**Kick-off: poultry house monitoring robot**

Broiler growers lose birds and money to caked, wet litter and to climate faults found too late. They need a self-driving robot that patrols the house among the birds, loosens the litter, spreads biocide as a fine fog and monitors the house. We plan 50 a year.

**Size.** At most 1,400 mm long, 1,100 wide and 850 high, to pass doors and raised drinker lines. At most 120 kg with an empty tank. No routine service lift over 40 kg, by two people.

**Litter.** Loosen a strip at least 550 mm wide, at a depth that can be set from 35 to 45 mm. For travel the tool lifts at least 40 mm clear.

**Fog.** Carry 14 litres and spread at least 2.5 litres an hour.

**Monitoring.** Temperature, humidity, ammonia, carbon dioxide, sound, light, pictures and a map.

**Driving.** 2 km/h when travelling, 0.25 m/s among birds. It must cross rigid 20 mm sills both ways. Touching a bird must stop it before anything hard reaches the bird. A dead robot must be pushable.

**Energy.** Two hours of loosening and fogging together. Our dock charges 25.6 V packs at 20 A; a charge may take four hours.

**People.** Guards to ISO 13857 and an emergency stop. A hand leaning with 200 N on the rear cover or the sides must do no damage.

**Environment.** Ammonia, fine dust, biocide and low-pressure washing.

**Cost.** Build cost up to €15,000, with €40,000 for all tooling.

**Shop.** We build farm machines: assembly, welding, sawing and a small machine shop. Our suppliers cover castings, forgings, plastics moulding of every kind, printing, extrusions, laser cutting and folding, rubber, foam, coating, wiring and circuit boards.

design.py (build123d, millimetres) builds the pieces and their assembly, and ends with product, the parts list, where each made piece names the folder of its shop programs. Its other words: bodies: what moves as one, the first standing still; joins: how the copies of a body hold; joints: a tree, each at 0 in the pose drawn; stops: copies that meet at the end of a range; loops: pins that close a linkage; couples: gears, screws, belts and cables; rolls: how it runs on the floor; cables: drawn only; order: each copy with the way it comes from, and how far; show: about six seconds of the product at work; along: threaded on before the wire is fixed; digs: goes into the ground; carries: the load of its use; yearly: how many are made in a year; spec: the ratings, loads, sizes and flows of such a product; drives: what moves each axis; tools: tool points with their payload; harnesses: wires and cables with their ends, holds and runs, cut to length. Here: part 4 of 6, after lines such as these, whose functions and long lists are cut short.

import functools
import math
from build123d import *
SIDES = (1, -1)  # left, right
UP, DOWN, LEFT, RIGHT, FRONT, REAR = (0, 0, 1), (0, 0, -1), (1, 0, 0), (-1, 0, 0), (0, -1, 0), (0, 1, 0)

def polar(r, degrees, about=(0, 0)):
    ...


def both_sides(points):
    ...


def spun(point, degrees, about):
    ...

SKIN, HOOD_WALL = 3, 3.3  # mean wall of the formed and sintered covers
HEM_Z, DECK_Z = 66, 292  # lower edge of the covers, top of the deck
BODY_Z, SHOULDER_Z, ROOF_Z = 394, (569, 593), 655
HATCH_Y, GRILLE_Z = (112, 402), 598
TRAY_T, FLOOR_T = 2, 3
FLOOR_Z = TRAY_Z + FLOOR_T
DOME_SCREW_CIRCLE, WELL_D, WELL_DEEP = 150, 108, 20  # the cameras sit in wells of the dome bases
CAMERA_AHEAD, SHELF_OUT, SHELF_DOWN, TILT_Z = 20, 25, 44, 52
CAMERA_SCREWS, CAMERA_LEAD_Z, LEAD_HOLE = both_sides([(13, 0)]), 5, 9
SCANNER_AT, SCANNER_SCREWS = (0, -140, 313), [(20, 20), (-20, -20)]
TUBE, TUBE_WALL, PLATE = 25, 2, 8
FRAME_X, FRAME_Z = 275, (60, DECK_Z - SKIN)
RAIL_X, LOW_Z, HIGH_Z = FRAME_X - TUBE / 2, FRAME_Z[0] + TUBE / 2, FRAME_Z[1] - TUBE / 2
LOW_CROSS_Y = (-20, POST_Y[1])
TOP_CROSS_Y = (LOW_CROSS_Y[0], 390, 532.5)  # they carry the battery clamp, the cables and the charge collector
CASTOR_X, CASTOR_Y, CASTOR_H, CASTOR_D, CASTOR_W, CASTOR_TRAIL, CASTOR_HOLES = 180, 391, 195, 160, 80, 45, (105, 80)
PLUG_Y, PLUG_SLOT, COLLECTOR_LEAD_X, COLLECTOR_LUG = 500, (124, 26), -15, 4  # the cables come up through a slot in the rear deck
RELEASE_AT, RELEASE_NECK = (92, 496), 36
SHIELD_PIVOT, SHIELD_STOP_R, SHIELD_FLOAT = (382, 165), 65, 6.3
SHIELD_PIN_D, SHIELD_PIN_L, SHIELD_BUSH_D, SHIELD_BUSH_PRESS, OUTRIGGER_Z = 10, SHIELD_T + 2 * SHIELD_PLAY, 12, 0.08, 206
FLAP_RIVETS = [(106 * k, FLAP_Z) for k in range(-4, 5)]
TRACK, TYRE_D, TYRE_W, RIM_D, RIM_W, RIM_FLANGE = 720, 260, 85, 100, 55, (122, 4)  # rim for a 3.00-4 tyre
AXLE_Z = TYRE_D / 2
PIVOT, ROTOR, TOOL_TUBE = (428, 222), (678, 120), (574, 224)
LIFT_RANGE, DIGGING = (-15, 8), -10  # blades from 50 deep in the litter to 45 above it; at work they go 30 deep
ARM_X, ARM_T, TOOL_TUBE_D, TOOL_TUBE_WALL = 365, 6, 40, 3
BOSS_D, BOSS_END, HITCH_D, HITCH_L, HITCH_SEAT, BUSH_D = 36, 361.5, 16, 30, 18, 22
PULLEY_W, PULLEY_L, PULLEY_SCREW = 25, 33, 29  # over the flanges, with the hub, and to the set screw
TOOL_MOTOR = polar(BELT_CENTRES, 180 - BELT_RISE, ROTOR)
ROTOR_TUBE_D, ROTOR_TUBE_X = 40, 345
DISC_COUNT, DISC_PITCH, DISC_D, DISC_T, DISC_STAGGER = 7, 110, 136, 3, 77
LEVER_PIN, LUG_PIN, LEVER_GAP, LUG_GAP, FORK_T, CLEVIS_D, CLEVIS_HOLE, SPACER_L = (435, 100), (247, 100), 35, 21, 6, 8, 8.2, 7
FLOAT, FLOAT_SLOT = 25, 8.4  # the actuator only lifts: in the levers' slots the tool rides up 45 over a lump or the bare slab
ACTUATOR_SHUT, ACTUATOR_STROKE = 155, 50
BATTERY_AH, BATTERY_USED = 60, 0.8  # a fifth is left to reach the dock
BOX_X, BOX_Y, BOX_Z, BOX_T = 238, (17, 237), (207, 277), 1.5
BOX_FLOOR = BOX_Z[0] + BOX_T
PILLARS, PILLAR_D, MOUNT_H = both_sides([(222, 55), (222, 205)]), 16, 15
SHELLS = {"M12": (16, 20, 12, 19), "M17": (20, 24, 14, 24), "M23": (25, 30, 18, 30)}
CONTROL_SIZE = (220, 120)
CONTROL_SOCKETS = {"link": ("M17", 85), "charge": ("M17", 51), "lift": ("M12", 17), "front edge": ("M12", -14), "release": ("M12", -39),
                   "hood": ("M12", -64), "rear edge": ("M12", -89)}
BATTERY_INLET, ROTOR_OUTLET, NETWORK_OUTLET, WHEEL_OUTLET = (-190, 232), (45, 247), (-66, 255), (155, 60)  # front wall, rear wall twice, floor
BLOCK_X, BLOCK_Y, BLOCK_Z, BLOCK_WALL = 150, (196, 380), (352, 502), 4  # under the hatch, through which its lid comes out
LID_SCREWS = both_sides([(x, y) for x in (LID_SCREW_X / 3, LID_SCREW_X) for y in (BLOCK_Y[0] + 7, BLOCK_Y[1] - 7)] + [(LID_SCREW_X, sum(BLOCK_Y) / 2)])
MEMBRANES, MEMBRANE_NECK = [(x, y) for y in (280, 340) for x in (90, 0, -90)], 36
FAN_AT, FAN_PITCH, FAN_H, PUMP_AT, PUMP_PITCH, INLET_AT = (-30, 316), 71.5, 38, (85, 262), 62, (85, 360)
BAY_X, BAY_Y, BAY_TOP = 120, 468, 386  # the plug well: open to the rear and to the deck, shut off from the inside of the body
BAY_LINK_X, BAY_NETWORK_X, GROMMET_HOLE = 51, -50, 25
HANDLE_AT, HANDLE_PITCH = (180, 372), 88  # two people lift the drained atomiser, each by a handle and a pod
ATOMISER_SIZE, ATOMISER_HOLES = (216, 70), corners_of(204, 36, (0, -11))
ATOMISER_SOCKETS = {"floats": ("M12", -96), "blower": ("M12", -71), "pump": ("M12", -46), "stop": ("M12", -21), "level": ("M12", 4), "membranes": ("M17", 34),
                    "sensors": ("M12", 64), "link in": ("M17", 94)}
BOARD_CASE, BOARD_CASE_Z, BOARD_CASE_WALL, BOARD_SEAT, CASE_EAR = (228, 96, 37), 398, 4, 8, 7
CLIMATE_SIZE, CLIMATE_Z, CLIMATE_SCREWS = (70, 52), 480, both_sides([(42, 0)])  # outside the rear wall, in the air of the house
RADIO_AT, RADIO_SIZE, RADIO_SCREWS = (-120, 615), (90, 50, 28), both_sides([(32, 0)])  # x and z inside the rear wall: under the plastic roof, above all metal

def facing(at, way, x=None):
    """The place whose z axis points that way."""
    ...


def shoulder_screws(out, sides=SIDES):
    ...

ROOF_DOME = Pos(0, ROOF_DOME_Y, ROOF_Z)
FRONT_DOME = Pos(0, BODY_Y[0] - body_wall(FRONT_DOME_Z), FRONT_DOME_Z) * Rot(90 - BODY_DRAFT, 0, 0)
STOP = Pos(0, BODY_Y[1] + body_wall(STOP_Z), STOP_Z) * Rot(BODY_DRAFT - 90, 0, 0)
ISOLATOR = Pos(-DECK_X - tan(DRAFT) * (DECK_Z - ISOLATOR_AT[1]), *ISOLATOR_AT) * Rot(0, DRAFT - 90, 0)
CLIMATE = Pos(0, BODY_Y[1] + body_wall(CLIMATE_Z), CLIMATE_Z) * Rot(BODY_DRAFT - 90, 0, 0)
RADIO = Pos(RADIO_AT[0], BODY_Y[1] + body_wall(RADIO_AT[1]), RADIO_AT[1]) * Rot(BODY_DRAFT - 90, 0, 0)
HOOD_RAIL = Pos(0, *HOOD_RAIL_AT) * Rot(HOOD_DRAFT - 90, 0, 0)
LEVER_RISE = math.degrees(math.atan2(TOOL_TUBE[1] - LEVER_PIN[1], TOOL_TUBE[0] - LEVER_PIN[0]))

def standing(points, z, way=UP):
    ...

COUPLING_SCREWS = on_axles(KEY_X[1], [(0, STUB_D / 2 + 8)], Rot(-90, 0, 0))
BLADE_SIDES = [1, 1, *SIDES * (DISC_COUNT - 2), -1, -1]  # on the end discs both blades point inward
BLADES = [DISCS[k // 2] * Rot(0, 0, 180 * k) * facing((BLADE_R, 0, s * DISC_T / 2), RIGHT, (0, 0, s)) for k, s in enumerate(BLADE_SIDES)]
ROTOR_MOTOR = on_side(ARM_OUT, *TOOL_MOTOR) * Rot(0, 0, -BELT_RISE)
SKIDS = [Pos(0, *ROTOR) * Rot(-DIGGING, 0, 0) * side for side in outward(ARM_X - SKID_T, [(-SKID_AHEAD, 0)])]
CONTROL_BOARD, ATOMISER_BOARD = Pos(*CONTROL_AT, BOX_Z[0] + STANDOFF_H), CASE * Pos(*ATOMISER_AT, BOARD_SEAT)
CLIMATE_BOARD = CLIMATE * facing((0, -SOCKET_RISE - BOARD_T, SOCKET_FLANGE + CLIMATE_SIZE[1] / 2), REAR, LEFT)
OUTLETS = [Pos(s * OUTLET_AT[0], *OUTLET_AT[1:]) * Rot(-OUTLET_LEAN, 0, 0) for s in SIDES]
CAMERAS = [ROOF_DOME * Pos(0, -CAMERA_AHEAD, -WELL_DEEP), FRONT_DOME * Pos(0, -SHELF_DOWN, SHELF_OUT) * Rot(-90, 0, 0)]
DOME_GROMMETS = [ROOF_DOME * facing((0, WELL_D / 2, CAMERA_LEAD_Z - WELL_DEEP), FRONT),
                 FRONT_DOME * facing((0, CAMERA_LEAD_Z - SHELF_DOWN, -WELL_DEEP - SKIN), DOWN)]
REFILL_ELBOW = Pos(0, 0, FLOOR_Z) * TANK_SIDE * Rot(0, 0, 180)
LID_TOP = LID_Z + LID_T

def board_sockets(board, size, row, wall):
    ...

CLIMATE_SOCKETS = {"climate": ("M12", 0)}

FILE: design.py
SOCKETS = {  # piece, shell, place, thickness of the wall
    **board_sockets(CONTROL_BOARD, CONTROL_SIZE, CONTROL_SOCKETS, BOX_T),
    **board_sockets(ATOMISER_BOARD, ATOMISER_SIZE, ATOMISER_SOCKETS, BOARD_CASE_WALL),
    **board_sockets(CLIMATE_BOARD, CLIMATE_SIZE, CLIMATE_SOCKETS, SKIN),
    **{f"{hand} motor": ("Motor socket", "M23", place, BOX_T) for hand, place in zip(("left", "right"), standing(both_sides([WHEEL_OUTLET]), BOX_FLOOR, DOWN))},
    "rotor motor": ("Motor socket", "M23", facing((ROTOR_OUTLET[0], BOX_Y[1] - BOX_T, ROTOR_OUTLET[1]), REAR, LEFT), BOX_T),
    "battery": ("Battery socket", "M23", facing((BATTERY_INLET[0], BOX_Y[0] + BOX_T, BATTERY_INLET[1]), FRONT, LEFT), BOX_T),
    "network": ("Network socket", "M12", facing((NETWORK_OUTLET[0], BOX_Y[1] - BOX_T, NETWORK_OUTLET[1]), REAR, LEFT), BOX_T),
    "well network": ("Network socket", "M12", facing((BAY_NETWORK_X, PLUG_Y, BAY_TOP + TRAY_T), DOWN, LEFT), TRAY_T),
    "well link": ("Well socket", "M17", facing((BAY_LINK_X, PLUG_Y, BAY_TOP + TRAY_T), DOWN, LEFT), TRAY_T),
}
SOCKET_NUTS = dict(zip(SHELLS, ("Small socket nut", "Medium socket nut", "Large socket nut")))


def sockets_of(kind):
    """The names of the sockets that are this piece, or have this shell."""
    return [name for name, socket in SOCKETS.items() if kind in socket[:2]]


def socket_places(piece):
    return [SOCKETS[name][2] for name in sockets_of(piece)]


def nut_places(shell):
    return [SOCKETS[name][2] * Pos(0, 0, SOCKETS[name][3]) for name in sockets_of(shell)]


UNDER_RAIL, UNDER_LEDGE = FRAME_Z[1] - TUBE, ROOF_Z - 2 * SKIN
BRIDGE_TIES = {"rotor motor": 45, "link": 10, "charge": -28, "network": -58, "hood": -162}
TIE_MOUNTS = {  # what each is bonded to, and its place
    **{name: ("Top cross tube-2", facing((x, TOP_CROSS_Y[1], UNDER_RAIL), DOWN, REAR)) for name, x in BRIDGE_TIES.items()},
    "rear edge": ("Top cross tube-2", facing((-232, TOP_CROSS_Y[1], UNDER_RAIL), DOWN, LEFT)),
    **{f"release {k}": ("Top cross tube-2", facing((x, TOP_CROSS_Y[1] + TUBE / 2, HIGH_Z), REAR, LEFT)) for k, x in enumerate((20, -75), 1)},
    "belly front": ("Low cross tube-1", facing((-180, LOW_CROSS_Y[0], FRAME_Z[0] + TUBE), UP, REAR)),
    "belly rear": ("Low cross tube-2", facing((-120, LOW_CROSS_Y[1], FRAME_Z[0] + TUBE), UP, REAR)),
    **{f"outrigger {k}": ("Outrigger-2", facing((x, SHIELD_PIVOT[0], OUTRIGGER_Z + TUBE / 2), UP, LEFT)) for k, x in enumerate((-370, -325), 1)},
    "loom": ("Atomising block-1", facing((BLOCK_X, 312, 440), LEFT, UP)),
    "nose": ("Tray floor-1", facing((-110, -44, FLOOR_Z), UP, LEFT)),
    "tray side": ("Tray floor-1", facing((-228, 40, FLOOR_Z), UP, REAR)),
    "lid": ("Block lid-1", facing((40, 218, LID_TOP), UP, LEFT)),
    "roof camera": ("Hatch ledge-1", facing((-70, HATCH_Y[0], UNDER_LEDGE), DOWN, LEFT)),
    "stop": ("Hatch ledge-2", facing((120, HATCH_Y[1], UNDER_LEDGE), DOWN, (0.6, -0.8, 0))),
    "front camera": ("Roof dome base-1", ROOF_DOME * facing((-36, -18, -WELL_DEEP - SKIN), DOWN, (-0.9, 0.45, 0))),
}


# ---- Pieces
def made(material, finish, *names, **more):
    return {name: {"folder": name.lower().replace(" ", "_"), "material": material, "finish": finish, **more} for name in names}


def standard(what, *names, finish="stainless steel"):
    return {name: {"bought": what, "finish": finish} for name in names}


def unit(what, material, finish, grams, *threads, **more):
    return {"bought": what, "material": material, "finish": finish, "grams": grams, **({"threads": list(threads)} if threads else {}), **more}


def male(d, pitch, z0, z1):
    return {"male": True, "d": d, "pitch": pitch, "from": [0, 0, z0], "to": [0, 0, z1]}


def tapped(d, pitch, start, end):
    return {"male": False, "d": d, "pitch": pitch, "from": start, "to": end}


def ring_nut(what, material, finish, grams, d, pitch, high):
    return unit(what, material, finish, grams, tapped(d, pitch, (0, 0, 0), (0, 0, high)))


def sealed_socket(what, shell, grams):
    thread, _, length, _ = SHELLS[shell]
    return unit(f"{what}, rear mounting with O-ring, IP67", "brass and PA6", "nickel", grams, male(thread, 1.5, 0, length))


RED, GREY, BLACK = "#b5162f", "#45484d", "black plastic"
SHEET, BAR, PROFILE, STAINLESS = "aluminium 5052-H32", "aluminium 6061-T6", "aluminium 6063-T6", "stainless steel"
HARD_STAINLESS = "hardened stainless steel A286"  # the grade of clinch nuts and studs that is made for 304 sheet
CASTOR = "swivel castor with a 160 x 80 foam-tyred wheel, 195 high, holes 105 x 80, 135 kg"
WHEEL_DRIVE = "brushless planetary gear motor 24 V 150 W, 50:1, 20 N m, with encoder, spring brake and hand release, IP65"
ROTOR_DRIVE = "brushless planetary gear motor 24 V 250 W, 12:1, 8 N m, with Hall sensors, IP65"
ACTUATOR = f"electric linear actuator 24 V, 1000 N, 6 mm/s, self-locking, stroke {ACTUATOR_STROKE}, with position sensor, IP66"
FLANGE_UNIT = "two-bolt flange ball bearing unit with triple-lip seals, 25 mm bore, UCFL 205 pattern"
CAMERA = "pan-tilt network camera module with two servo motors, 24 V 4 W"
BLOWER = "high-pressure axial fan with brushless motor 80 x 80 x 38, 24 V 38 W, 10200 rpm, 234 m3/h, 490 Pa, IP68"  # 80 m3/h at 300 Pa through the nozzles
BLIND_RIVET = "blind rivet 4 x 10, dome, aluminium, grip 4.5 to 6.5"
BRAKE_RELEASE = "quarter-turn cable control with detents, for two Bowden cables, with a position switch of 2 NC contacts, IP67, with lead"
STOP_BUTTON = "emergency stop mushroom switch for a 22 mm hole, 2 NC contacts, IP66"
TWIN_CHAIN = "two normally closed contact chains, self-adhesive, with leads"

PIECES = {
    **made(PROFILE, "aluminium", "Low rail", "Low cross tube", "Bumper bar", "Bumper wing", "Post", "Top rail", "Top cross tube", "Outrigger", "Fog duct"),
    **made(PROFILE, "black paint", "Toe bar"),
    **made(SHEET, "black paint", "Side shield", "Toe plate"),
    **made(SHEET, "aluminium", "Belly plate", "Drive plate", "Hanger", "Castor beam", "Hood bracket", "Upright stay", "Actuator lug", "Battery fence",
           "Battery clamp", "Electronics box", "Box end", "Box lid", "Lift lever", "Drive arm", "Idle arm", "Liner", "Rib plate", "Hood rib", "Hood rail",
           "Shield lug", "Flap strip"),
    **made("stainless steel 304", STAINLESS, "Tray floor", "Front band", "Rear band", "Side frame", "Tank strap", "Tank stop", "Well hood",
           "Well wall"),  # biocide wets these
    **made(BAR, "aluminium", "Hitch boss", "Bearing housing", "Wheel hub", "Rim half", "Box pillar", "Lid post", "Left outlet", "Right outlet", "Outlet cap",
           "Nozzle", "Tool tube"),
    **made("stainless steel 420", STAINLESS, "Axle", "Seal sleeve", "Coupling"),  # bar bought quenched and tempered, 600 MPa yield
    **made("structural steel S355", "black paint", "Rotor tube", "Drive stub", "Idle stub", "Rotor disc"),
    **made("wear steel 450 HB", "zinc steel", "Blade", "Skid"),
    **made(BAR, "black anodised aluminium", "Deck collar"),
    **made("acetal (POM)", "white plastic", "Hitch bush"),
    **made("ABS", f"{GREY} plastic", "Skirt", "Rear deck", "Hatch", "Hatch ledge"),
    **made("ABS", f"{RED} plastic", "Body", "Hood"),
    **made("PA12", f"{GREY} paint", "Left upright", "Right upright", "Left rear guard", "Right rear guard", "Outlet cradle"),
    **made("PA12", f"{RED} paint", "Left pod", "Right pod", "Nose"),
    **made("PA12", "#2e3136 paint", "Grille"),
    **made("PA12", "white plastic", "Roof dome base", "Front dome base", "Belt case", "Board case", "Climate hood", "Fog pipe"),
    **made("PA12", "white paint", "Atomising block", "Block lid"),  # the epoxy paint seals the pores
    **made("PC", "#17181a plastic", "Nose window"),  # smoked, and clear to the scanner's infrared
    **made("HDPE", "white plastic", "Tank"),
    **made("foam", "black foam", "Filter pad", "Climate filter", "Box gasket", "Case gasket", "Strap pad", "Slot plug", "Block gasket"),
    **made("rubber EPDM", "black rubber", "Dust flap"),
    **made("FR4", "green", "Control board", "Atomiser board", "Climate board"),
    **standard("ISO4762 M3x8", "Scanner screw", "Camera screw"),
    **standard("ISO4762 M4x8", "Unit screw"),
    **standard("ISO4762 M4x10", "Case screw", "Nose screw", "Pipe screw"),
    **standard("ISO4762 M4x12", "Pump screw"),
    **standard("ISO4762 M4x16", "Block screw"),
    **standard("ISO4762 M4x30", "Hood switch screw"),
    **standard("ISO4762 M4x45", "Blower screw"),
    **standard("ISO4762 M5x10", "Handle screw"),
    **standard("ISO4762 M5x20", "Gearmotor screw"),
    **standard("ISO4762 M5x25", "Tension screw"),
    **standard("ISO4762 M5x80", "Outlet screw"),
    **standard("ISO4762 M6x16", "Belly screw"),
    **standard("ISO4762 M8x20", "Housing screw", "Rim screw", "Axle screw"),
    **standard("ISO7380 M3x6", "Board screw"),
    **standard("ISO7380 M4x10", "Hatch screw", "Radio screw", finish="blackened stainless steel"),
    **standard("ISO7380 M5x10", "Upright screw", "Guard foot screw", finish="blackened stainless steel"),
    **standard("ISO7380 M5x12", "Shoulder screw", finish="blackened stainless steel"),
    **standard("ISO7380 M5x16", "Pod screw"),
    **standard("ISO7380 M5x25", "Guard screw"),
    **standard("ISO7380 M6x12", "Box lid screw"),
    **standard("ISO7380 M6x20", "Collector screw"),
    **standard("ISO10642 M6x16", "Rib screw"),
    **standard("ISO4017 M6x16", "Blade bolt"),
    **standard("ISO4017 M10x25", "Castor bolt"),
    **standard("ISO4017 M14x40", "Bearing bolt"),
    **standard("ISO4026 M5x8", "Coupling set screw"),
    **standard("ISO4026 M5x10", "Pulley set screw"),
    **standard("ISO4026 M6x6", "Ring set screw"),
    **standard("TAPPING 2.9x6.5", "Case board screw"),
    **standard("TAPPING 3.5x9.5", "Dome screw", "Climate screw"),
    **standard("ISO10511 M4", "Wall nut"),
    **standard("ISO7040 M5", "Tension nut", "Stud nut"),
    **standard("ISO7040 M6", "Blade nut"),
    **standard("ISO7040 M8", "Skid nut"),
    **standard("ISO7040 M10", "Castor nut"),
    **standard("ISO7040 M14", "Bearing nut"),
    **standard("ISO7089 M5", "Tension washer"),
    **standard("ISO7089 M8", "Skid washer"),
    **standard("ISO7089 M10", "Castor washer"),
    **standard("DIN6799 6", "Clevis clip"),
    **standard("CLINCH M4", "Box nut"),
    **standard("CLINCH M5", "Stay nut", "Guard nut"),
    **standard("CLINCH M5", "Shoulder nut", "Pod nut", finish=HARD_STAINLESS),
    **standard("STANDOFF M3x10", "Standoff"),
    **standard("STUD M4x16", "Wall stud", finish=HARD_STAINLESS),
    **standard("STUD M5x16", "Floor stud", finish=HARD_STAINLESS),
    **standard("FOOT 20x4", "Tool buffer", finish="black rubber"),
    **standard("INSERT M4x8", "Nose insert", "Block insert", "Lid insert", "Grille insert", finish="nickel"),
    **standard("BEARING 6204", "Axle bearing inner", "Axle bearing outer", finish="bright steel"),
    **standard("ORING 40x3", "Duct seal", finish="black rubber"),
    "Rivet nut": unit("blind rivet nut M6, reduced head, as set", STAINLESS, STAINLESS, 3.4, tapped(6, 1, (0, 0, -4.5), (0, 0, -11))),
    **dict.fromkeys(("Deck screw", "Battery screw"), unit("flanged button head screw ISO 7380-2 M6 x 16", STAINLESS, "blackened stainless steel", 5, male(6, 1, 0, -16))),
    "Tray screw": unit("flanged button head screw ISO 7380-2 M6 x 20", STAINLESS, STAINLESS, 6, male(6, 1, 0, -20)),
    "Hood screw": unit("flanged button head screw ISO 7380-2 M5 x 10", STAINLESS, STAINLESS, 3, male(5, 0.8, 0, -10)),
    "Flap rivet": unit(BLIND_RIVET, "aluminium AlMg3.5", "aluminium", 0.42, set=True),
    "Rivet mandrel": unit(BLIND_RIVET, "mild steel", "zinc steel", 0.5),
    "Hitch pin": unit("shoulder screw ISO 7379 16 x 30, M12", STAINLESS, STAINLESS, 98, male(12, 1.75, -HITCH_L, -HITCH_L - 18)),
    "Shield pin": unit("shoulder screw ISO 7379 10 x 10, M8", STAINLESS, STAINLESS, 20, male(8, 1.25, -SHIELD_PIN_L, -SHIELD_PIN_L - 13)),
    "Shield bush": unit("flanged polymer plain bearing 10 x 12 x 7", "acetal (POM)", "grey plastic", 0.6),
    "Skid bolt": unit("cup head square neck bolt DIN 603 M8 x 25", STAINLESS, STAINLESS, 16, male(8, 1.25, -6, -25)),
    "Clevis pin": unit("headed pin 8 x 37 with a groove for an E-clip", STAINLESS, STAINLESS, 17),
    "Float pin": unit("headed pin 8 x 51 with a groove for an E-clip", STAINLESS, STAINLESS, 23),
    "Pin spacer": unit("plain spacer 8.2 x 16 x 7", "PA6", "white plastic", 1.2),
    "Axle washer": unit("shaft end washer 8.4 x 32 x 4", STAINLESS, STAINLESS, 23),
    "Lock washer": unit("wedge lock washer pair for M8, 8.7 x 13.5 x 2", STAINLESS, STAINLESS, 1.2),
    "Sealing washer": unit("bonded sealing washer 6.7 x 11 x 1", STAINLESS, STAINLESS, 0.4),
    "Bearing circlip": unit("bore circlip DIN 472 47 x 1.75, groove 49.5 x 1.85", "spring steel", "blackened spring steel", 6.5, flexible=True),
    "Shaft seal": unit("rotary shaft seal 25 x 52 x 7, type AS, nbr", "rubber NBR", "black rubber", 20),
    "Coupling key": unit("round-ended parallel key 5 x 5 x 20", "steel C45", "bright steel", 3.7),
    "Pulley key": unit("round-ended parallel key 5 x 5 x 20", "steel C45", "bright steel", 3.7),
    "Hub key": unit("round-ended parallel key 6 x 6 x 32", "steel C45", "bright steel", 8.7),
    "Castor plate": unit(CASTOR, "zinc steel", "zinc steel", 723),
    "Castor fork": unit(CASTOR, "zinc steel", "zinc steel", 990),

    "Castor wheel": unit(CASTOR, "rubber", "grey", 750),
    "Tyre": unit("lugged puncture-proof tyre 3.00-4 with a foam core, 260 x 85, 120 kg", "rubber", "black rubber", 1400),  # the closed guards hide no valve
    "Wheel gearmotor": unit(WHEEL_DRIVE, "steel and aluminium", "black paint", 2820),
    "Wheel gearmotor shaft": unit(WHEEL_DRIVE, "steel", "bright steel", 80),
    "Rotor gearmotor": unit(ROTOR_DRIVE, "steel and aluminium", "black paint", 2270),
    "Rotor gearmotor shaft": unit(ROTOR_DRIVE, "steel", "bright steel", 130),
    "Rotor bearing housing": unit(FLANGE_UNIT, "cast iron", "green paint", 535),
    "Rotor bearing ring": unit(FLANGE_UNIT, "bearing steel 100Cr6", "bright steel", 86, tapped(6, 1, (0, 12.5, 31), (0, 16.8, 31))),
    "Pulley": unit("timing pulley HTD 8M, 26 teeth, 20 mm belt, bore 15, keyway", "aluminium 6061", "aluminium", 215,
                   tapped(5, 0.8, (0, 7.5, PULLEY_SCREW), (0, 20, PULLEY_SCREW))),
    "Belt": unit("timing belt round-tooth 8 mm, 20 wide, endless, 608 long, 76 teeth", "rubber", "black rubber", 70, flexible=True),
    "Lift actuator": unit(ACTUATOR, "aluminium and zinc", "aluminium", 673),
    "Lift actuator rod": unit(ACTUATOR, STAINLESS, "chrome", 217),
    "Battery": unit(f"LiFePO4 battery pack 25.6 V {BATTERY_AH} Ah with BMS protection, thermistor, 60 A fuse and sealed M23 power socket, IP67", "cells in an ABS case",
                    "#27303a plastic", 14000),
    "Box mount": unit("buffer mount 20 x 15 M6, two studs 12 mm", "zinc steel and NR", "black rubber", 19, male(6, 1, 0, -12), male(6, 1, MOUNT_H, MOUNT_H + 12)),
    "Motor driver": unit("brushless motor controller 24 V 15 A (40 A peak), CAN, with encoder and limit inputs, brake output and leads", "aluminium", "blue paint", 150),
    "Computer": unit("fanless computer 24 V 15 W with CAN, WLAN and a powered network port", "aluminium", "black paint", 480),
    "Network switch": unit("5-port M12 Ethernet switch 24 V 2 W, IP67, powered over its uplink and passing power on", "aluminium", "black paint", 360),
    "Isolator": unit("two-pole push-pull isolator and thermal circuit breaker 32 V 50 A, IP66, with leads", "PA6", BLACK, 110, male(12, 1, 0, 11)),
    "Aerial": unit("WLAN stub aerial, panel mount, with coax lead", "ABS", BLACK, 20, male(12, 1, 0, -8)),
    "Radio": unit("WLAN client with two built-in aerials, 24 V 2 W, powered over its network lead, IP67", "ABS", "light grey plastic", 110,
                  *(tapped(4, 0.7, (*p, 0), (*p, -9)) for p in RADIO_SCREWS)),
    "Panel nut": ring_nut("panel nut M12 x 1", STAINLESS, STAINLESS, 2, 12, 1, 3),
    "Signal socket": sealed_socket("angled board socket M12, 5 poles, 4 A", "M12", 20),
    "Link socket": sealed_socket("angled board socket M17, 8 poles, 4 of 14 A and 4 of 3.6 A", "M17", 38),
    "Charge socket": sealed_socket("angled board socket M17, 5 poles, 14 A", "M17", 38),
    "Membrane socket": sealed_socket("angled board socket M17, 12 poles, 3.6 A", "M17", 38),
    "Network socket": sealed_socket("panel socket M12, X-coded, with network lead", "M12", 20),
    "Well socket": sealed_socket("panel socket M17, 8 poles, 4 of 14 A and 4 of 3.6 A, with lead", "M17", 32),
    "Motor socket": sealed_socket("hybrid panel socket M23, 12 poles, 4 of 28 A and 8 of 8 A", "M23", 55),
    "Battery socket": sealed_socket("power panel socket, shell M23, 2 poles, 50 A, with leads", "M23", 60),
    **{name: ring_nut(f"socket locknut M{SHELLS[shell][0]} x 1.5", "brass", "nickel", grams, SHELLS[shell][0], 1.5, 3)
       for (shell, name), grams in zip(SOCKET_NUTS.items(), (3, 5, 7))},
    "Refill nut": ring_nut("gland locknut M16 x 1.5", "PA6", "light grey plastic", 1.5, 16, 1.5, 4),
    "Overflow nut": ring_nut("gland locknut M20 x 1.5", "PA6", "light grey plastic", 2, 20, 1.5, 4),
    "Charge collector": unit("two-pole docking contact block 30 V 25 A, nickel-plated, with pilot contact and lead", "PA6", BLACK, 190),
    "Brake release": unit(BRAKE_RELEASE, "PA6", BLACK, 80, male(RELEASE_NECK, 1.5, 0, -14)),
    "Brake knob": unit(BRAKE_RELEASE, "PA6", "yellow plastic", 20),
    "Safety edge": unit(f"safety contact edge 22 x 30 x 910, mitred, {TWIN_CHAIN}", "rubber EPDM", "black rubber", 380),
    "Rear edge": unit(f"safety contact edge 30 x 60 x 960, sensitive round its ends, {TWIN_CHAIN}", "rubber EPDM", "black rubber", 650),
    "Side edge": unit(f"safety contact edge 22 x 18 x 375, {TWIN_CHAIN}", "rubber EPDM", "black rubber", 115),
    "Hood switch": unit("plunger safety switch 24 V 2 A, 2 contacts, 6 mm travel, IP67, with lead", "PA6", "yellow plastic", 60),
    "Handle": unit("bow handle 10 x 88, tapped M5", "aluminium", "aluminium", 30,
                   *(tapped(5, 0.8, (s * HANDLE_PITCH / 2, 0, 0), (s * HANDLE_PITCH / 2, 0, 12)) for s in SIDES)),
    "Body seal": unit("self-adhesive closed-cell foam strip 9 x 4, 2.3 m", "foam", "black foam", 12),
    "Deck seal": unit("self-adhesive closed-cell foam strip 6 x 3, 2 m", "foam", "black foam", 6),
    "Lip seal": unit("lip seal for 40 mm push-fit pipe, EPDM", "rubber EPDM", "black rubber", 5),
    "Tie mount": unit("self-adhesive cable tie mount 19 x 19", "PA6", BLACK, 0.7),
    "Dome grommet": unit("sealing grommet for a 9 mm hole and a 5 mm cable", "rubber EPDM", "black rubber", 0.5),
    "Nose grommet": unit("rubber grommet 25 x 18 x 2", "rubber EPDM", "black rubber", 3),
    "Laser scanner": unit("2D laser scanner, 10 m, Ethernet, 24 V 4 W", "aluminium and PC", BLACK, 130, *(tapped(3, 0.5, (*p, 0), (*p, 7)) for p in SCANNER_SCREWS)),
    "Membrane unit": unit("ultrasonic atomiser 1.7 MHz with oscillator and seal, piezo disc changed from above, 24 V 30 W, 0.5 l/h", "stainless steel 316", STAINLESS, 140,
                          male(MEMBRANE_NECK, 1.5, 0, -14)),
    **dict.fromkeys(("Membrane nut", "Release nut"), ring_nut("locknut M36 x 1.5", "PP", "grey plastic", 5, MEMBRANE_NECK, 1.5, 6)),
    "Level sensor": unit("optical level sensor M12 with seal, 5 V", "PPSU", BLACK, 12, male(12, 1, 0, -12)),
    "Blower": unit(BLOWER, "PBT", BLACK, 55),
    "Blower impeller": unit(BLOWER, "PBT", BLACK, 35),
    "Pump": unit("peristaltic pump 24 V 8 W, 6 l/h", "PP and steel", "grey plastic", 260),
    "Filler plug": unit("push-in tank plug for a 60 mm hole", "rubber EPDM", "black rubber", 45),  # the tank breathes through its overflow
    "Suction lance": unit("suction lance 245 mm with strainer, empty and full float switches and push-in seal", "PP with rubber EPDM seal", "grey plastic", 60),
    "Refill elbow": unit("hose elbow 8 mm with push-in seal", "PP with rubber EPDM seal", "grey plastic", 12),
    "Overflow elbow": unit("hose elbow 14 mm with push-in seal", "PP with rubber EPDM seal", "grey plastic", 24),
    **dict.fromkeys(("Refill coupling", "Drain coupling"), unit("dry-break bulkhead coupling M16 for 8 mm hose", "PP", "grey plastic", 20, male(16, 1.5, 0, -12))),
    "Overflow outlet": unit("open bulkhead fitting M20 with insect screen, for 14 mm hose", "PP", "grey plastic", 12, male(20, 1.5, 0, -12)),
    "Dome": unit("hard-coated camera dome 178 x 92", "PC", "clear", 175),
    "Camera base": unit(CAMERA, "aluminium", "#26282b paint", 50, *(tapped(3, 0.5, (*p, 0), (*p, 7)) for p in CAMERA_SCREWS)),
    "Camera yoke": unit(CAMERA, "ABS", "#26282b plastic", 90),
    "Camera head": unit(CAMERA, "ABS", "#26282b plastic", 60),
    "Stop button": unit(STOP_BUTTON, "PA6", "red plastic", 28, male(22, 1.5, -0.5, -13)),
    "Stop button nut": unit(STOP_BUTTON, "PA6", "grey plastic", 4, tapped(22, 1.5, (0, 0, -SKIN), (0, 0, -SKIN - 6))),
    "Stop contacts": unit(STOP_BUTTON, "PA6", "grey plastic", 28),
}


# ---- Bodies, joins and joints
def some(name, first, last=None):
    return [f"{name}-{k}" for k in range(first, (last or first) + 1)]


def nth(k, *names):
    return [f"{name}-{k}" for name in names]


def every(count, *names):
    return [copy for name in names for copy in some(name, 1, count)]


def share(name, k, count):
    """The k-th set of so many copies."""
    return some(name, count * (k - 1) + 1, count * k)


def socket_copies(*names):
    return [f"{SOCKETS[name][0]}-{sockets_of(SOCKETS[name][0]).index(name) + 1}" for name in names]


def nut_copies(*names):
    return [f"{SOCKET_NUTS[SOCKETS[name][1]]}-{sockets_of(SOCKETS[name][1]).index(name) + 1}" for name in names]


def mounts(*names):
    return [f"Tie mount-{list(TIE_MOUNTS).index(name) + 1}" for name in names]


HANDS = {1: "left", 2: "right"}
HEADS = {1: "roof", 2: "front"}
ROTOR_TOOLS = some("Rotor disc", 1, DISC_COUNT) + some("Blade", 1, len(BLADES)) + every(2 * len(BLADES), "Blade bolt", "Blade nut")
BODIES = {
    "frame": ["Belly plate-1"],
    **{f"{hand} wheel": [*nth(k, "Axle", "Axle bearing inner", "Seal sleeve", "Coupling", "Coupling set screw", "Wheel gearmotor shaft", "Coupling key"),
                         *nth(k + 2, "Axle bearing inner", "Coupling key"), *nth(k, "Hub key", "Wheel hub", "Tyre", "Rim half", "Axle washer", "Axle screw"),
                         *share("Rim screw", k, 4), *share("Lock washer", k + 2, 4), f"Lock washer-{16 + k}"] for k, hand in HANDS.items()},
    **{f"{hand} castor fork": nth(k, "Castor fork") for k, hand in HANDS.items()},
    **{f"{hand} castor wheel": nth(k, "Castor wheel") for k, hand in HANDS.items()},
    "tool frame": [*nth(1, "Tool tube", "Drive arm", "Idle arm", "Liner", "Rotor gearmotor", "Belt", "Belt case", "Slot plug"),
                   *every(2, "Lift lever", "Hitch bush", "Skid", "Rotor bearing housing"), *every(3, "Case screw"),
                   *every(4, "Bearing bolt", "Bearing nut", "Tension screw", "Tension washer", "Tension nut", "Skid bolt", "Skid washer", "Skid nut")],
    "toe guard": [*nth(1, "Toe plate", "Toe bar", "Dust flap", "Flap strip", "Rear edge"), *every(2, "Side shield", "Shield bush", "Side edge"),
                  *every(len(FLAP_RIVETS), "Flap rivet", "Rivet mandrel")],
    "rotor": [*nth(1, "Rotor tube", "Drive stub", "Idle stub"), *nth(2, "Pulley", "Pulley key", "Pulley set screw"),
              *every(2, "Rotor bearing ring", "Ring set screw"), *ROTOR_TOOLS],
    "motor pulley": nth(1, "Rotor gearmotor shaft", "Pulley", "Pulley key", "Pulley set screw"),
    "actuator": ["Lift actuator-1"],
    "actuator rod": ["Lift actuator rod-1"],
    "float pin": ["Float pin-1", "Clevis clip-2", *every(2, "Pin spacer")],
    "brake knob": ["Brake knob-1"],
    "impeller": ["Blower impeller-1"],
    **{f"{head} camera yoke": nth(k, "Camera yoke") for k, head in HEADS.items()},
    **{f"{head} camera head": nth(k, "Camera head") for k, head in HEADS.items()},
}


def joined(how, one, others):
    return [[one, other, how] for other in others]


# Machine screws without a lock nut or lock washer come with a locking patch, which also seals those in the floor of the box
JOINS = [  # all welds are TIG
    *joined("weld", "Belly plate-1", every(2, "Low rail", "Low cross tube", "Bumper bar", "Bumper wing") + ["Battery fence-1"]),
    *joined("weld", "Bumper bar-1", ["Bumper bar-2"]),
    *joined("weld", "Low cross tube-2", some("Actuator lug", 1, 2)),
    *joined("glue", "Safety edge-1", every(2, "Bumper bar", "Bumper wing")),
    ["Battery clamp-1", "Strap pad-1", "glue"], ["Tank strap-1", "Strap pad-2", "glue"],
    *joined("crimp", "Top cross tube-3", some("Rivet nut", 11, 12)),
    *joined("crimp", "Top cross tube-1", some("Rivet nut", 13, 14)),
    *joined("weld", "Toe plate-1", ["Toe bar-1", *some("Side shield", 1, 2)]),
    ["Toe plate-1", "Rear edge-1", "glue"], ["Drive arm-1", "Slot plug-1", "glue"],
    *[[*nth(k + 1, "Flap rivet", "Rivet mandrel"), "crimp"] for k in range(len(FLAP_RIVETS))],
    *joined("glue", "Deck seal-1", nth(1, "Skirt", "Rear deck")),
    *joined("weld", "Electronics box-1", some("Box end", 1, 2)),  # tight all along
    *joined("solder", "Control board-1", socket_copies(*CONTROL_SOCKETS)),
    *joined("solder", "Atomiser board-1", socket_copies(*ATOMISER_SOCKETS)),
    *joined("solder", "Climate board-1", socket_copies(*CLIMATE_SOCKETS)),
    *joined("press", "Electronics box-1", some("Box nut", 1, 8) + some("Standoff", 1, 6)),
    *joined("glue", "Box lid-1", ["Box gasket-1"]),
    *joined("weld", "Tool tube-1", some("Lift lever", 1, 2) + nth(1, "Drive arm", "Idle arm")),
    *joined("weld", "Liner-1", nth(1, "Drive arm", "Idle arm")),
    ["Drive arm-1", "Hitch bush-1", "press"], ["Idle arm-1", "Hitch bush-2", "press"],
    *joined("weld", "Rotor tube-1", some("Rotor disc", 1, DISC_COUNT) + nth(1, "Drive stub", "Idle stub")),
    *joined("weld", "Tray floor-1", nth(1, "Front band", "Rear band", "Well hood", "Well wall") + some("Tank stop", 1, 2)),
    *joined("weld", "Rear band-1", nth(1, "Front band", "Well hood")),
    ["Well hood-1", "Well wall-1", "weld"],
    *joined("press", "Tray floor-1", some("Floor stud", 1, 6)),
    *joined("press", "Rear band-1", some("Pod nut", 1, 2)),
    *joined("glue", "Body seal-1", nth(1, "Front band", "Rear band")),
    ["Side frame-1", "Case gasket-1", "glue"], ["Climate hood-1", "Climate filter-1", "glue"],
    *joined("press", "Nose-1", some("Nose insert", 1, 4)),
    *joined("glue", "Nose-1", ["Nose window-1"]),
    *joined("press", "Atomising block-1", some("Block insert", 1, len(LID_SCREWS) + 2)),
    *joined("press", "Block lid-1", some("Lid insert", 1, 6)),
    *joined("press", "Tank-1", nth(1, "Filler plug", "Suction lance", "Refill elbow", "Overflow elbow")),
    *[[copy, f"Tie mount-{k}", "glue"] for k, (copy, _) in enumerate(TIE_MOUNTS.values(), 1)],
    *joined("glue", "Body-1", some("Grille", 1, 2) + some("Hatch ledge", 1, 2)),
]
for k, hand in HANDS.items():
    JOINS += [
        *joined("weld", f"Low rail-{k}", some("Low cross tube", 1, 2) + share("Post", k, 2) + nth(k, "Bumper wing", "Drive plate")),
        *joined("weld", f"Bumper bar-{k}", nth(k, "Bumper wing")),
        *joined("weld", f"Top rail-{k}", some("Top cross tube", 1, 3) + share("Post", k, 2) + nth(k, "Drive plate", "Hanger", "Hood bracket")),
        *joined("weld", f"Hanger-{k}", ["Castor beam-1", *nth(k, "Upright stay", "Hitch boss", "Outrigger")]),
        *joined("weld", f"Outrigger-{k}", nth(k, "Shield lug")),
        *joined("press", f"Side shield-{k}", nth(k, "Shield bush")),
        *joined("glue", f"Side shield-{k}", nth(k, "Side edge")),
        *joined("weld", f"Upright stay-{k}", nth(2 * k, "Post")),
        *joined("press", f"Upright stay-{k}", share("Stay nut", k, 3) + nth(k, "Guard nut")),
        *joined("crimp", f"Top rail-{k}", some("Rivet nut", k, 10)[::2]),
        *joined("weld", f"Hood rib-{k}", [f"Rib plate-{k}", "Hood rail-1"]),
        *joined("glue", f"Rib plate-{k}", nth(k, "Tool buffer")),
        *joined("press", f"Axle-{k}", nth(k, "Axle bearing inner") + nth(k + 2, "Axle bearing inner")),
        *joined("press", f"Bearing housing-{k}", nth(k, "Shaft seal")),
        *joined("weld", f"Side frame-{k}", nth(1, "Front band", "Rear band")),
        *joined("press", f"Side frame-{k}", share("Shoulder nut", k, 5) + share("Wall stud", k, 4)),
        *joined("press", f"Grille-{k}", share("Grille insert", k, 2)),
        *joined("press", f"Grille-{k}", nth(k, "Filter pad")),
        *joined("glue", f"{HEADS[k].title()} dome base-1", nth(k, "Dome")),  # silicone: a camera is changed with its dome, as one sealed unit
        *joined("press", f"{HEADS[k].title()} dome base-1", nth(k, "Dome grommet")),
        *joined("glue", f"{hand.title()} outlet-1", nth(k, "Outlet cap", "Nozzle", "Fog duct")),
    ]


def hinge(name, on, moves, at, axis, limits=None):
    return {"name": name, "type": "hinge", "on": on, "moves": moves, "at": at, "axis": axis, **({"range": limits} if limits else {})}


def point_of(place, point):
    return tuple((place * Pos(point)).position)


def way_of(place, way):
    return tuple((place * Pos(way)).position - place.position)


def stroke_at(lift):
    pin = spun((LEVER_PIN[0] - PIVOT[0], LEVER_PIN[1] - PIVOT[1]), lift, PIVOT)
    return round(math.dist(pin, LUG_PIN) - math.dist(LEVER_PIN, LUG_PIN), 1)


JOINTS = [
    hinge("tool lift", "frame", "tool frame", (0, *PIVOT), LEFT, LIFT_RANGE),
    hinge("rotor", "tool frame", "rotor", (0, *ROTOR), LEFT),
    hinge("rotor motor", "tool frame", "motor pulley", (ARM_X, *TOOL_MOTOR), LEFT),
    hinge("actuator swing", "frame", "actuator", (0, *LUG_PIN), LEFT),
    {"name": "lift stroke", "type": "slide", "on": "actuator", "moves": "actuator rod", "at": (0, *LEVER_PIN), "axis": REAR,
     "range": [stroke_at(a) for a in LIFT_RANGE]},
    {"name": "tool float", "type": "turn-slide", "on": "tool frame", "moves": "float pin", "at": (0, *LEVER_PIN), "axis": FRONT, "about": LEFT,
     "range": {"slide": [0, FLOAT]}, "after": {"lift stroke": stroke_at(DIGGING)}, "holds_by": "load"},  # the tool hangs on the pin, until the ground lifts it
    {**hinge("guard float", "frame", "toe guard", (0, *SHIELD_PIVOT), LEFT, (0, SHIELD_FLOAT)), "holds_by": "load"},
    {**hinge("brake release", "frame", "brake knob", (*RELEASE_AT, DECK_Z), UP, (0, 90)), "holds_by": nth(1, "Brake release", "Brake knob")},
    hinge("blower", "frame", "impeller", (*FAN_AT, LID_TOP), UP),
]
DRIVES = [
    # The actuator has no brake of its own: its screw locks itself
    {"joint": "lift stroke", "by": nth(1, "Lift actuator", "Lift actuator rod"), "rated": 1000, "peak": 1000, "speed": 6, "brake": True},
    {"joint": "rotor motor", "by": nth(1, "Rotor gearmotor", "Rotor gearmotor shaft"), "rated": 8, "peak": 25, "speed": 1500},
    {"joint": "blower", "by": nth(1, "Blower", "Blower impeller"), "rated": 0.025, "peak": 0.05, "speed": 61200},
]
for k, s in zip(HANDS, SIDES):
    hand, head, camera = HANDS[k], HEADS[k], CAMERAS[k - 1]
    JOINTS += [
        hinge(f"{hand} wheel", "frame", f"{hand} wheel", (s * TRACK / 2, 0, AXLE_Z), LEFT),
        hinge(f"{hand} castor swivel", "frame", f"{hand} castor fork", (s * CASTOR_X, CASTOR_Y, CASTOR_H), UP),
        hinge(f"{hand} castor wheel", f"{hand} castor fork", f"{hand} castor wheel", (s * CASTOR_X, CASTOR_Y + CASTOR_TRAIL, CASTOR_D / 2), LEFT),
        hinge(f"{head} pan", "frame", f"{head} camera yoke", point_of(camera, (0, 0, 18)), way_of(camera, UP), (-90, 90)),
        hinge(f"{head} tilt", f"{head} camera yoke", f"{head} camera head", point_of(camera, (0, 0, TILT_Z)), RIGHT, {"roof": (-5, 85), "front": (-45, 45)}[head]),
    ]
    DRIVES += [
        {"joint": f"{hand} wheel", "by": nth(k, "Wheel gearmotor", "Wheel gearmotor shaft"), "rated": 20, "peak": 50, "speed": 330, "brake": True},
        {"joint": f"{head} pan", "by": nth(k, "Camera base", "Camera yoke"), "rated": 0.15, "peak": 0.3, "speed": 60},
        {"joint": f"{head} tilt", "by": nth(k, "Camera yoke", "Camera head"), "rated": 0.15, "peak": 0.3, "speed": 60},
    ]


# ---- Order of assembly
def put(copies, way=None, travel=60):
    return {"put": [copies] if isinstance(copies, str) else copies, **({"from": way, "travel": travel} if way else {})}


def led_in(copies, *moves):
    return {**put(copies), "path": moves}


def group(name, *steps):
    return {"group": name, "steps": list(steps)}


def from_sides(name, count=1, travel=60, inside=False):
    """Left copies come from the left and right ones from the right, or both from the middle."""
    return [put(share(name, k, count), (-s if inside else s, 0, 0), travel) for k, s in zip(HANDS, SIDES)]


def wheel_steps(k, out, inward):
    return [
        group(f"axle {k}", put(f"Axle-{k}"), put(nth(k, "Axle bearing inner", "Axle bearing outer"), inward),
              put(nth(k + 2, "Axle bearing inner", "Axle bearing outer"), out, 90), put(f"Coupling key-{k + 2}", UP), put(f"Coupling-{k}", inward),
              put(f"Coupling set screw-{k}", way_of(COUPLING_SCREWS[k - 1], UP), 20)),
        group(f"gearmotor {k}", put(nth(k, "Wheel gearmotor", "Wheel gearmotor shaft")), put(f"Coupling key-{k}", UP)),
        group(f"drive unit {k}", put(f"Bearing housing-{k}"), put(f"@axle {k}", out, 130), put(f"Bearing circlip-{k}", out, 70), put(f"Shaft seal-{k}", out, 70),
              put(f"Seal sleeve-{k}", out, 70), put(f"Hub key-{k}", UP), put(f"@gearmotor {k}", inward), put(share("Gearmotor screw", k, 4), inward, 30)),
        put(f"@drive unit {k}", out, 300), put(share("Lock washer", k, 4), out), put(share("Housing screw", k, 4), out),
        group(f"wheel {k}", put(f"Wheel hub-{k}"), put(f"Tyre-{k}", out, 90), put(f"Rim half-{k}", out), put(share("Lock washer", k + 2, 4), out),
              put(share("Rim screw", k, 4), out)),
        put(f"@wheel {k}", out, 90), put(f"Axle washer-{k}", out), put(f"Lock washer-{16 + k}", out), put(f"Axle screw-{k}", out),
    ]


def blade_steps(k):
    side, out = BLADE_SIDES[k - 1], way_of(BLADES[k - 1], (0, 0, -100))
    return [led_in(f"Blade-{k}", out), led_in(share("Blade bolt", k, 2), (-side * 20, 0, 0), out),
            led_in(share("Blade nut", k, 2), (side * 15, 0, 0), way_of(BLADES[k - 1], (0, 120, 0)))]


def socket_steps(*names):
    """Each socket through its wall from behind, then its nut."""
    return [step for name in names for step in (put(socket_copies(name), way_of(SOCKETS[name][2], DOWN), 25), put(nut_copies(name), way_of(SOCKETS[name][2], UP), 25))]


def with_sockets(board, names, place):
    return group(board.lower(), put(f"{board}-1"), put(socket_copies(*names), way_of(place, UP), 20))


def dome_steps(k, dome):
    out, up = way_of(dome, UP), way_of(CAMERAS[k - 1], UP)
    return [group(f"dome {k}", put(f"{HEADS[k].title()} dome base-1"), put(nth(k, "Camera base", "Camera yoke", "Camera head"), out, 90),
                  put(share("Camera screw", k, 2), tuple(-v for v in up), 20), put(f"Dome grommet-{k}", way_of(DOME_GROMMETS[k - 1], UP), 20),
                  put(f"Dome-{k}", out, 100)),
            put(f"@dome {k}", out), put(share("Dome screw", k, 6), way_of(dome, DOWN), 30)]


def pod_steps(k, s):
    hand, back, down = HANDS[k].title(), way_of(OUTLETS[0], REAR), way_of(OUTLETS[0], DOWN)
    return [group(f"pod {k}", put(f"{hand} outlet-1"), put(f"Fog duct-{k}", (-s, 0, 0)), put(f"Outlet cap-{k}", (s, 0, 0)), put(f"Nozzle-{k}", down),
                  put(f"Outlet cradle-{k}", back), put(f"{hand} pod-1", back), put(share("Outlet screw", k, 2), back, 85)),
            put(f"@pod {k}", (s, 0, 0), 160), put(share("Shoulder screw", k, 5), way_of(shoulder_screws(0, [s])[0], UP), 20),
            put(f"Pod screw-{k}", (s, 0, 0))]


FRAME_ORDER = [
    put(some("Low rail", 1, 2)), put(some("Low cross tube", 1, 2), UP), put(some("Bumper wing", 1, 2), FRONT), put("Bumper bar-1", UP), put("Bumper bar-2", UP),
    put("Actuator lug-1", UP), put("Actuator lug-2", UP),
    put(some("Post", 1, 4), UP), put(some("Top rail", 1, 2), UP), put(some("Top cross tube", 1, 3), UP), *from_sides("Drive plate"),
    put(some("Upright stay", 1, 2), REAR, 30), *from_sides("Hanger"),
    put("Castor beam-1", DOWN), *from_sides("Hitch boss"), *from_sides("Outrigger"), *from_sides("Shield lug"), *from_sides("Hood bracket"),
    put("Belly plate-1", DOWN, 30),
    put("Battery fence-1", UP), put(some("Rivet nut", 1, 12), UP), put(some("Rivet nut", 13, 14), FRONT), *from_sides("Stay nut", 3, 20, inside=True),
    put(some("Guard nut", 1, 2), FRONT, 20), put(some("Box pillar", 1, 4), UP, 240), put(some("Belly screw", 1, 4), DOWN, 30), put("Safety edge-1", FRONT),
    put("Hood switch-1", DOWN), put(some("Hood switch screw", 1, 2), DOWN), put(mounts("outrigger 1", "outrigger 2"), UP, 20),
    put(mounts("release 1", "release 2"), REAR, 20),
    led_in(mounts(*BRIDGE_TIES, "rear edge"), (0, 0, -3), (0, -40, 0), (0, 0, 60)), led_in(mounts("belly front", "belly rear"), (0, 0, 3), (0, -60, 0), (0, 0, 220)),
    *[put(nth(k, "Castor plate", "Castor fork", "Castor wheel"), REAR, 200) for k in HANDS], put(some("Castor washer", 1, 8), UP),
    *[led_in(share("Castor nut", k, 2), (s * 20, 0, 0), (0, 0, -CASTOR_H)) for k, s in enumerate(2 * SIDES, 1)], put(some("Castor bolt", 1, 8), UP),
    *wheel_steps(1, LEFT, RIGHT), *wheel_steps(2, RIGHT, LEFT),
]
ELECTRICS_ORDER = [
    put(some("Box mount", 1, 4), UP), with_sockets("Control board", CONTROL_SOCKETS, CONTROL_BOARD),
    group("box", put("Electronics box-1"), *from_sides("Box end"), put(some("Box nut", 1, 8), DOWN), put(some("Standoff", 1, 6), DOWN),
          led_in("@control board", (0, -15, 0), (0, 0, 80)), put(nut_copies(*CONTROL_SOCKETS), REAR, 20), put(some("Board screw", 1, 6), UP),
          *socket_steps("left motor", "right motor", "rotor motor", "battery", "network"), put("Aerial-1", FRONT), put("Panel nut-2", REAR, 15),
          put(some("Motor driver", 1, 3), UP, 80), put("Computer-1", UP, 80), put(some("Unit screw", 1, 8), UP)),
    put("@box", UP, 100), put(some("Lid post", 1, 4), UP, 90),
]
BATTERY_ORDER = [
    put("Battery-1", UP, 260), group("battery clamp", put("Battery clamp-1"), put("Strap pad-1", DOWN)), led_in("@battery clamp", (0, -5, 0), (0, 0, 60)),
    put(some("Battery screw", 1, 2), FRONT, 40),
]
SCARIFIER_ORDER = [
    put(nth(1, "Lift actuator", "Lift actuator rod"), REAR), led_in("Clevis pin-1", (50, 0, 0), (0, 25, 0), (0, 0, -100)), put("Clevis clip-1", UP, 15),
    group("rotor", put("Rotor tube-1"), *[put(f"Rotor disc-{k}", LEFT, 2 * ROTOR_TUBE_X) for k in range(1, DISC_COUNT + 1)], put("Drive stub-1", LEFT),
          put("Idle stub-1", RIGHT),
          *[step for k in range(len(BLADES)) for step in blade_steps(k + 1)]),
    group("scarifier", put("Tool tube-1"), *[put(f"Lift lever-{k}", (0, *polar(-1, LEVER_RISE))) for k in HANDS], put("Drive arm-1", LEFT), put("Idle arm-1", RIGHT),
          put("Liner-1", REAR, 250),
          *from_sides("Hitch bush", travel=20, inside=True), put("@rotor", DOWN, 160), put("Slot plug-1", DOWN),
          *[put(nth(k, "Rotor bearing housing", "Rotor bearing ring"), (s, 0, 0), 80) for k, s in zip(HANDS, SIDES)], put(some("Bearing nut", 1, 4), DOWN, 130),
          *from_sides("Bearing bolt", 2), put(some("Skid", 1, 2), way_of(SKIDS[0], FRONT), 100),
          *[led_in(share("Skid bolt", k, 2), (-s * 26, 0, 0), (0, 0, -150)) for k, s in zip(HANDS, SIDES)], *from_sides("Skid washer", 2), *from_sides("Skid nut", 2),
          put(some("Ring set screw", 1, 2), UP, 20), put(nth(1, "Rotor gearmotor", "Rotor gearmotor shaft"), LEFT, 200), put(some("Tension screw", 1, 4), LEFT),
          *[put(copy, RIGHT, 20) for copy in some("Tension washer", 1, 4) + some("Tension nut", 1, 4)], put(some("Pulley key", 1, 2), way_of(ROTOR_MOTOR, LEFT), 20),
          group("belt drive", put(some("Pulley", 1, 2)), {"put": ["Belt-1"], "in_place": "wound"}), put("@belt drive", LEFT),
          put(some("Pulley set screw", 1, 2), way_of(ROTOR_MOTOR, REAR), 30),
          put("Belt case-1", LEFT, 90), put(some("Case screw", 1, 3), LEFT, 80)),
    put("@scarifier", REAR, 200), *from_sides("Hitch pin"), put(some("Pin spacer", 1, 2), DOWN), put("Float pin-1", LEFT, 55), put("Clevis clip-2", UP, 15),
    group("hood carrier", put("Hood rail-1"), *from_sides("Hood rib"), put(some("Rib plate", 1, 2), UP), put(some("Tool buffer", 1, 2), DOWN)),
    put("@hood carrier", UP, 260), put(some("Rib screw", 1, 6), UP),
    group("toe guard", put("Toe plate-1"), put("Toe bar-1", REAR), put(some("Side shield", 1, 2), FRONT), *from_sides("Shield bush", travel=20, inside=True),
          put("Dust flap-1", FRONT), put("Flap strip-1", FRONT), *[put(nth(k + 1, "Flap rivet", "Rivet mandrel"), FRONT) for k in range(len(FLAP_RIVETS))],
          put("Rear edge-1", REAR), *from_sides("Side edge")),
    put("@toe guard", REAR, 480), *from_sides("Shield pin", 2),
]
COVER_ORDER = [
    group("skirt", put("Skirt-1"), put("Isolator-1", way_of(ISOLATOR, DOWN), 40), put("Panel nut-1", way_of(ISOLATOR, UP), 30)), put("@skirt", UP, 260),
    group("box lid", put("Box lid-1"), put("Box gasket-1", DOWN)), put("@box lid", UP), put(some("Sealing washer", 1, 4), UP), put(some("Box lid screw", 1, 4), UP),
    group("rear deck", put("Rear deck-1"), put(nth(1, "Brake release", "Brake knob"), UP), put("Release nut-1", DOWN)),
    put("@rear deck", UP), put(some("Deck collar", 1, 10), UP), put(some("Deck screw", 1, 6), UP), put("Deck seal-1", UP),
    put("Charge collector-1", UP), put(some("Collector screw", 1, 2), UP),
    put(nth(1, "Left rear guard", "Right rear guard"), UP, 240), put(some("Guard screw", 1, 4), UP),
    put(some("Guard foot screw", 1, 2), REAR, 20),
    put("Left upright-1", LEFT, 130), put("Right upright-1", RIGHT, 130), *from_sides("Upright screw", 3),
    put("Hood-1", UP, 300), put(some("Hood screw", 1, 4), UP), put(some("Hood screw", 5, 7), way_of(HOOD_RAIL, UP)),
]
ATOMISER_ORDER = [
    group("nose", put("Nose-1"), put(some("Nose insert", 1, 4), REAR), led_in("Nose window-1", (0, 10, 0), (0, 0, -15), (0, 130, 0)),
          put("Laser scanner-1", REAR, 110),
          put(some("Scanner screw", 1, 2), DOWN, 30)),
    with_sockets("Atomiser board", ATOMISER_SOCKETS, ATOMISER_BOARD),
    group("board case", put("Board case-1"), led_in("@atomiser board", (0, 0, -14.5), (60, 0, 0)), put(nut_copies(*ATOMISER_SOCKETS), UP, 20),
          put(some("Case board screw", 1, 4), LEFT)),
    *[group(f"side frame {k}", put(f"Side frame-{k}"), put(share("Wall stud", k, 4), (s, 0, 0)),
            put(share("Shoulder nut", k, 5), way_of(shoulder_screws(0, [s])[0], DOWN), 15)) for k, s in zip(HANDS, SIDES)],
    group("tray", put("Tray floor-1"), put(some("Tank stop", 1, 2), UP), put("Well hood-1", UP), put("Well wall-1", FRONT), put("Front band-1", UP),
          put("Rear band-1", UP, 120), *[put(f"@side frame {k}", UP, 80) for k in HANDS], put(some("Floor stud", 1, 6), DOWN),
          *[led_in(f"Pod nut-{k}", (-s * 60, 0, 0), (0, 0, 300)) for k, s in zip(HANDS, SIDES)],
          put("Nose grommet-1", REAR, 20), put(nth(1, "Refill coupling", "Drain coupling", "Overflow outlet") + some("Handle", 1, 2), REAR),
          put(some("Refill nut", 1, 2) + ["Overflow nut-1"] + some("Handle screw", 1, 4), FRONT, 30), *socket_steps("well link", "well network"),
          put(mounts("nose", "tray side"), UP, 320), put("@nose", FRONT), put(some("Nose screw", 1, 4), REAR, 20), put("Body seal-1", UP, 200),
          put("Case gasket-1", RIGHT), put("@board case", RIGHT), put("Network switch-1", LEFT), *from_sides("Wall nut", 4, inside=True)),
    put("@tray", UP), put(some("Tray screw", 1, 4), UP, 320),
    group("tank", put("Tank-1"), put(nth(1, "Filler plug", "Suction lance", "Overflow elbow"), UP, 260), put("Refill elbow-1", way_of(REFILL_ELBOW, UP))),
    put("@tank", UP, 300), group("tank strap", put("Tank strap-1"), put("Strap pad-2", FRONT)), put("@tank strap", UP, 300), put(some("Stud nut", 5, 6), UP, 320),
    group("block lid", put("Block lid-1"), put(some("Lid insert", 1, 6), UP), put(nth(1, "Blower", "Blower impeller"), UP), put(some("Blower screw", 1, 4), UP),
          put("Pump-1", UP), put(some("Pump screw", 1, 2), UP), put(mounts("lid"), UP)),
    group("block", put("Atomising block-1"), put(some("Block insert", 1, len(LID_SCREWS)), UP),
          *[put(f"Block insert-{len(LID_SCREWS) + k}", (s, 0, 0)) for k, s in zip(HANDS, SIDES)],
          put(some("Membrane unit", 1, 6), UP, 200), put(some("Membrane nut", 1, 6), DOWN), put(["Level sensor-1", *mounts("loom")], LEFT), put("Panel nut-3", RIGHT, 25),
          *from_sides("Duct seal", travel=20), *from_sides("Fog pipe"), *from_sides("Pipe screw"), *from_sides("Lip seal", travel=20), put("Block gasket-1", UP),
          put("@block lid", UP, 90), put(some("Block screw", 1, len(LID_SCREWS)), UP)),
    put("@block", UP, 300), *[led_in(share("Stud nut", k, 2), (0, 0, 20), (s * 25, 0, 0), (0, 90, 0), (0, 0, 300)) for k, s in zip(HANDS, SIDES)],
    with_sockets("Climate board", CLIMATE_SOCKETS, CLIMATE_BOARD), group("climate hood", put("Climate hood-1"), put("Climate filter-1", way_of(CLIMATE, DOWN))),
    group("body", put("Body-1"), *from_sides("Grille", inside=True), *from_sides("Filter pad", inside=True), put(some("Hatch ledge", 1, 2), DOWN),
          put(mounts("roof camera", "stop"), DOWN), put(some("Grille insert", 1, 4), UP),
          *dome_steps(1, ROOF_DOME), put(mounts("front camera"), DOWN), *dome_steps(2, FRONT_DOME), put("Stop button-1", way_of(STOP, UP)),
          put("Stop button nut-1", way_of(STOP, DOWN), 20), put("Stop contacts-1", way_of(STOP, DOWN), 20), put("@climate board", way_of(CLIMATE, UP)),
          put(nut_copies("climate"), way_of(CLIMATE, DOWN), 20), put("@climate hood", way_of(CLIMATE, UP), 80),
          put(some("Climate screw", 1, 2), way_of(CLIMATE, DOWN), 20), put("Radio-1", way_of(RADIO, DOWN)), put(some("Radio screw", 1, 2), way_of(RADIO, UP), 20)),
    put("@body", UP, 260), *pod_steps(1, 1), *pod_steps(2, -1), put("Hatch-1", UP), put(some("Hatch screw", 1, 4), UP),
]


# ---- Wiring
# Rails, all from the 25.6 V battery (60 A fuse) through the 50 A isolator and the control board:
#   VMOT, cut by two 50 A DC relays in series: wheel drivers (20 A fuse each), rotor driver (35 A), the lift bridge (5 A) and VFOG
#   VLOG, 2.6 A, self-resetting: relay coils, safety edges, 3.3 V converter and VPC
#   VPC: the computer, which feeds switch, radio, cameras and scanner over the network cables. The controller cuts it at a tenth of the charge.
#   VFOG, 15 A, through "Link" and "Module link": atomiser board, which makes 5 V and 3.3 V for the sensors
# The drivers give their peaks, 19 A for a wheel and 38 A for the rotor, for 3 s at most: a stall blows no fuse.
# Wheel motors, with Hall sensors, encoder and brake: drivers 1 and 2, "Left motor" and "Right motor". Rotor motor, with Hall sensors: driver 3, "Rotor motor".
# Lift actuator and its position sensor: bridge on the control board, "Lift".
# Docking contacts: 25 A fuse and charge relay, "Charge". The dock feeds the relay's coil through the pilot pad: it wakes a flat robot,
# and the pads are dead as soon as the robot leaves.
# Stop channels A and B, one for each relay: a contact of the hood switch, of the stop button (by way of "Link") and of the brake release.
# Each contact edge has two chains. One lies in channel B, near 0 V, and drops K2. The other carries 25 V to the drivers: FORWARD from the front edge,
# REVERSE from the side and rear edges in series; the rotor needs both. A short between the chains trips a fuse, and the robot stops;
# a short along one leaves the other, and the controller, which compares them, drops K1.
# With an edge pressed only the precharge resistor feeds the drivers: 50 W at most, enough to inch away from the obstacle.
# Membranes, blower, pump, level sensor, tank floats and climate board: atomiser board, a harness each.
PINS = {  # the nets of the boards' sealed sockets, from pin 1 on
    **dict.fromkeys(("link", "link in"), ("VFOG", "GND", "CANH", "CANL", "STOP_A1", "STOP_A2", "STOP_B1", "STOP_B2")),
    "charge": ("PILOT", "DOCK", "DOCK", "GND", "GND"),
    "lift": ("LIFT_A", "+3V3", "GND", "LIFT_B", "LIFT_POS"),
    "release": ("STOP_A2", "STOP_A3", "STOP_B2", "STOP_B3"),
    "front edge": ("VEDGE", "FORWARD", "STOP_B3", "STOP_B4"),
    "rear edge": ("VEDGE", "REVERSE", "STOP_B4", "STOP_B5"),
    "hood": ("STOP_A0", "STOP_A1", "STOP_B0", "STOP_B1"),
    "floats": ("EMPTY", "FULL", "GND"),
    "blower": ("VAUX", "BLOWER_N"),
    "pump": ("VAUX", "PUMP_N"),
    "stop": ("STOP_A1", "STOP_A2", "STOP_B1", "STOP_B2"),
    "level": ("+5V", "LEVEL", "GND"),
    "membranes": [f"FOG{k}_{pole}" for pole in "PN" for k in range(1, len(MEMBRANES) + 1)],
    **dict.fromkeys(("sensors", "climate"), ("+5V", "SDA", "GND", "SCL", "SOUND")),
}


def socket(board, ref, **more):
    return {"board": f"{board} board-1", "ref": ref, **more}


def end_on(copy, by, place, at, out, row=None, **more):
    return {"on": copy, "by": by, "at": point_of(place, at), "out": way_of(place, out), **({"row": way_of(place, row)} if row else {}), **more}


def lead(copy, at, out, place=Pos(), **more):
    return end_on(copy, "lead", place, at, out, **more)


def plug(name, poles=5, **more):
    """The cable's plug on a sealed socket."""
    _, shell, place, _ = SOCKETS[name]
    return end_on(*socket_copies(name), f"{shell} {poles}", place, (0, 0, SHELLS[shell][2]), UP, LEFT, keyed="coloured rings", **more)
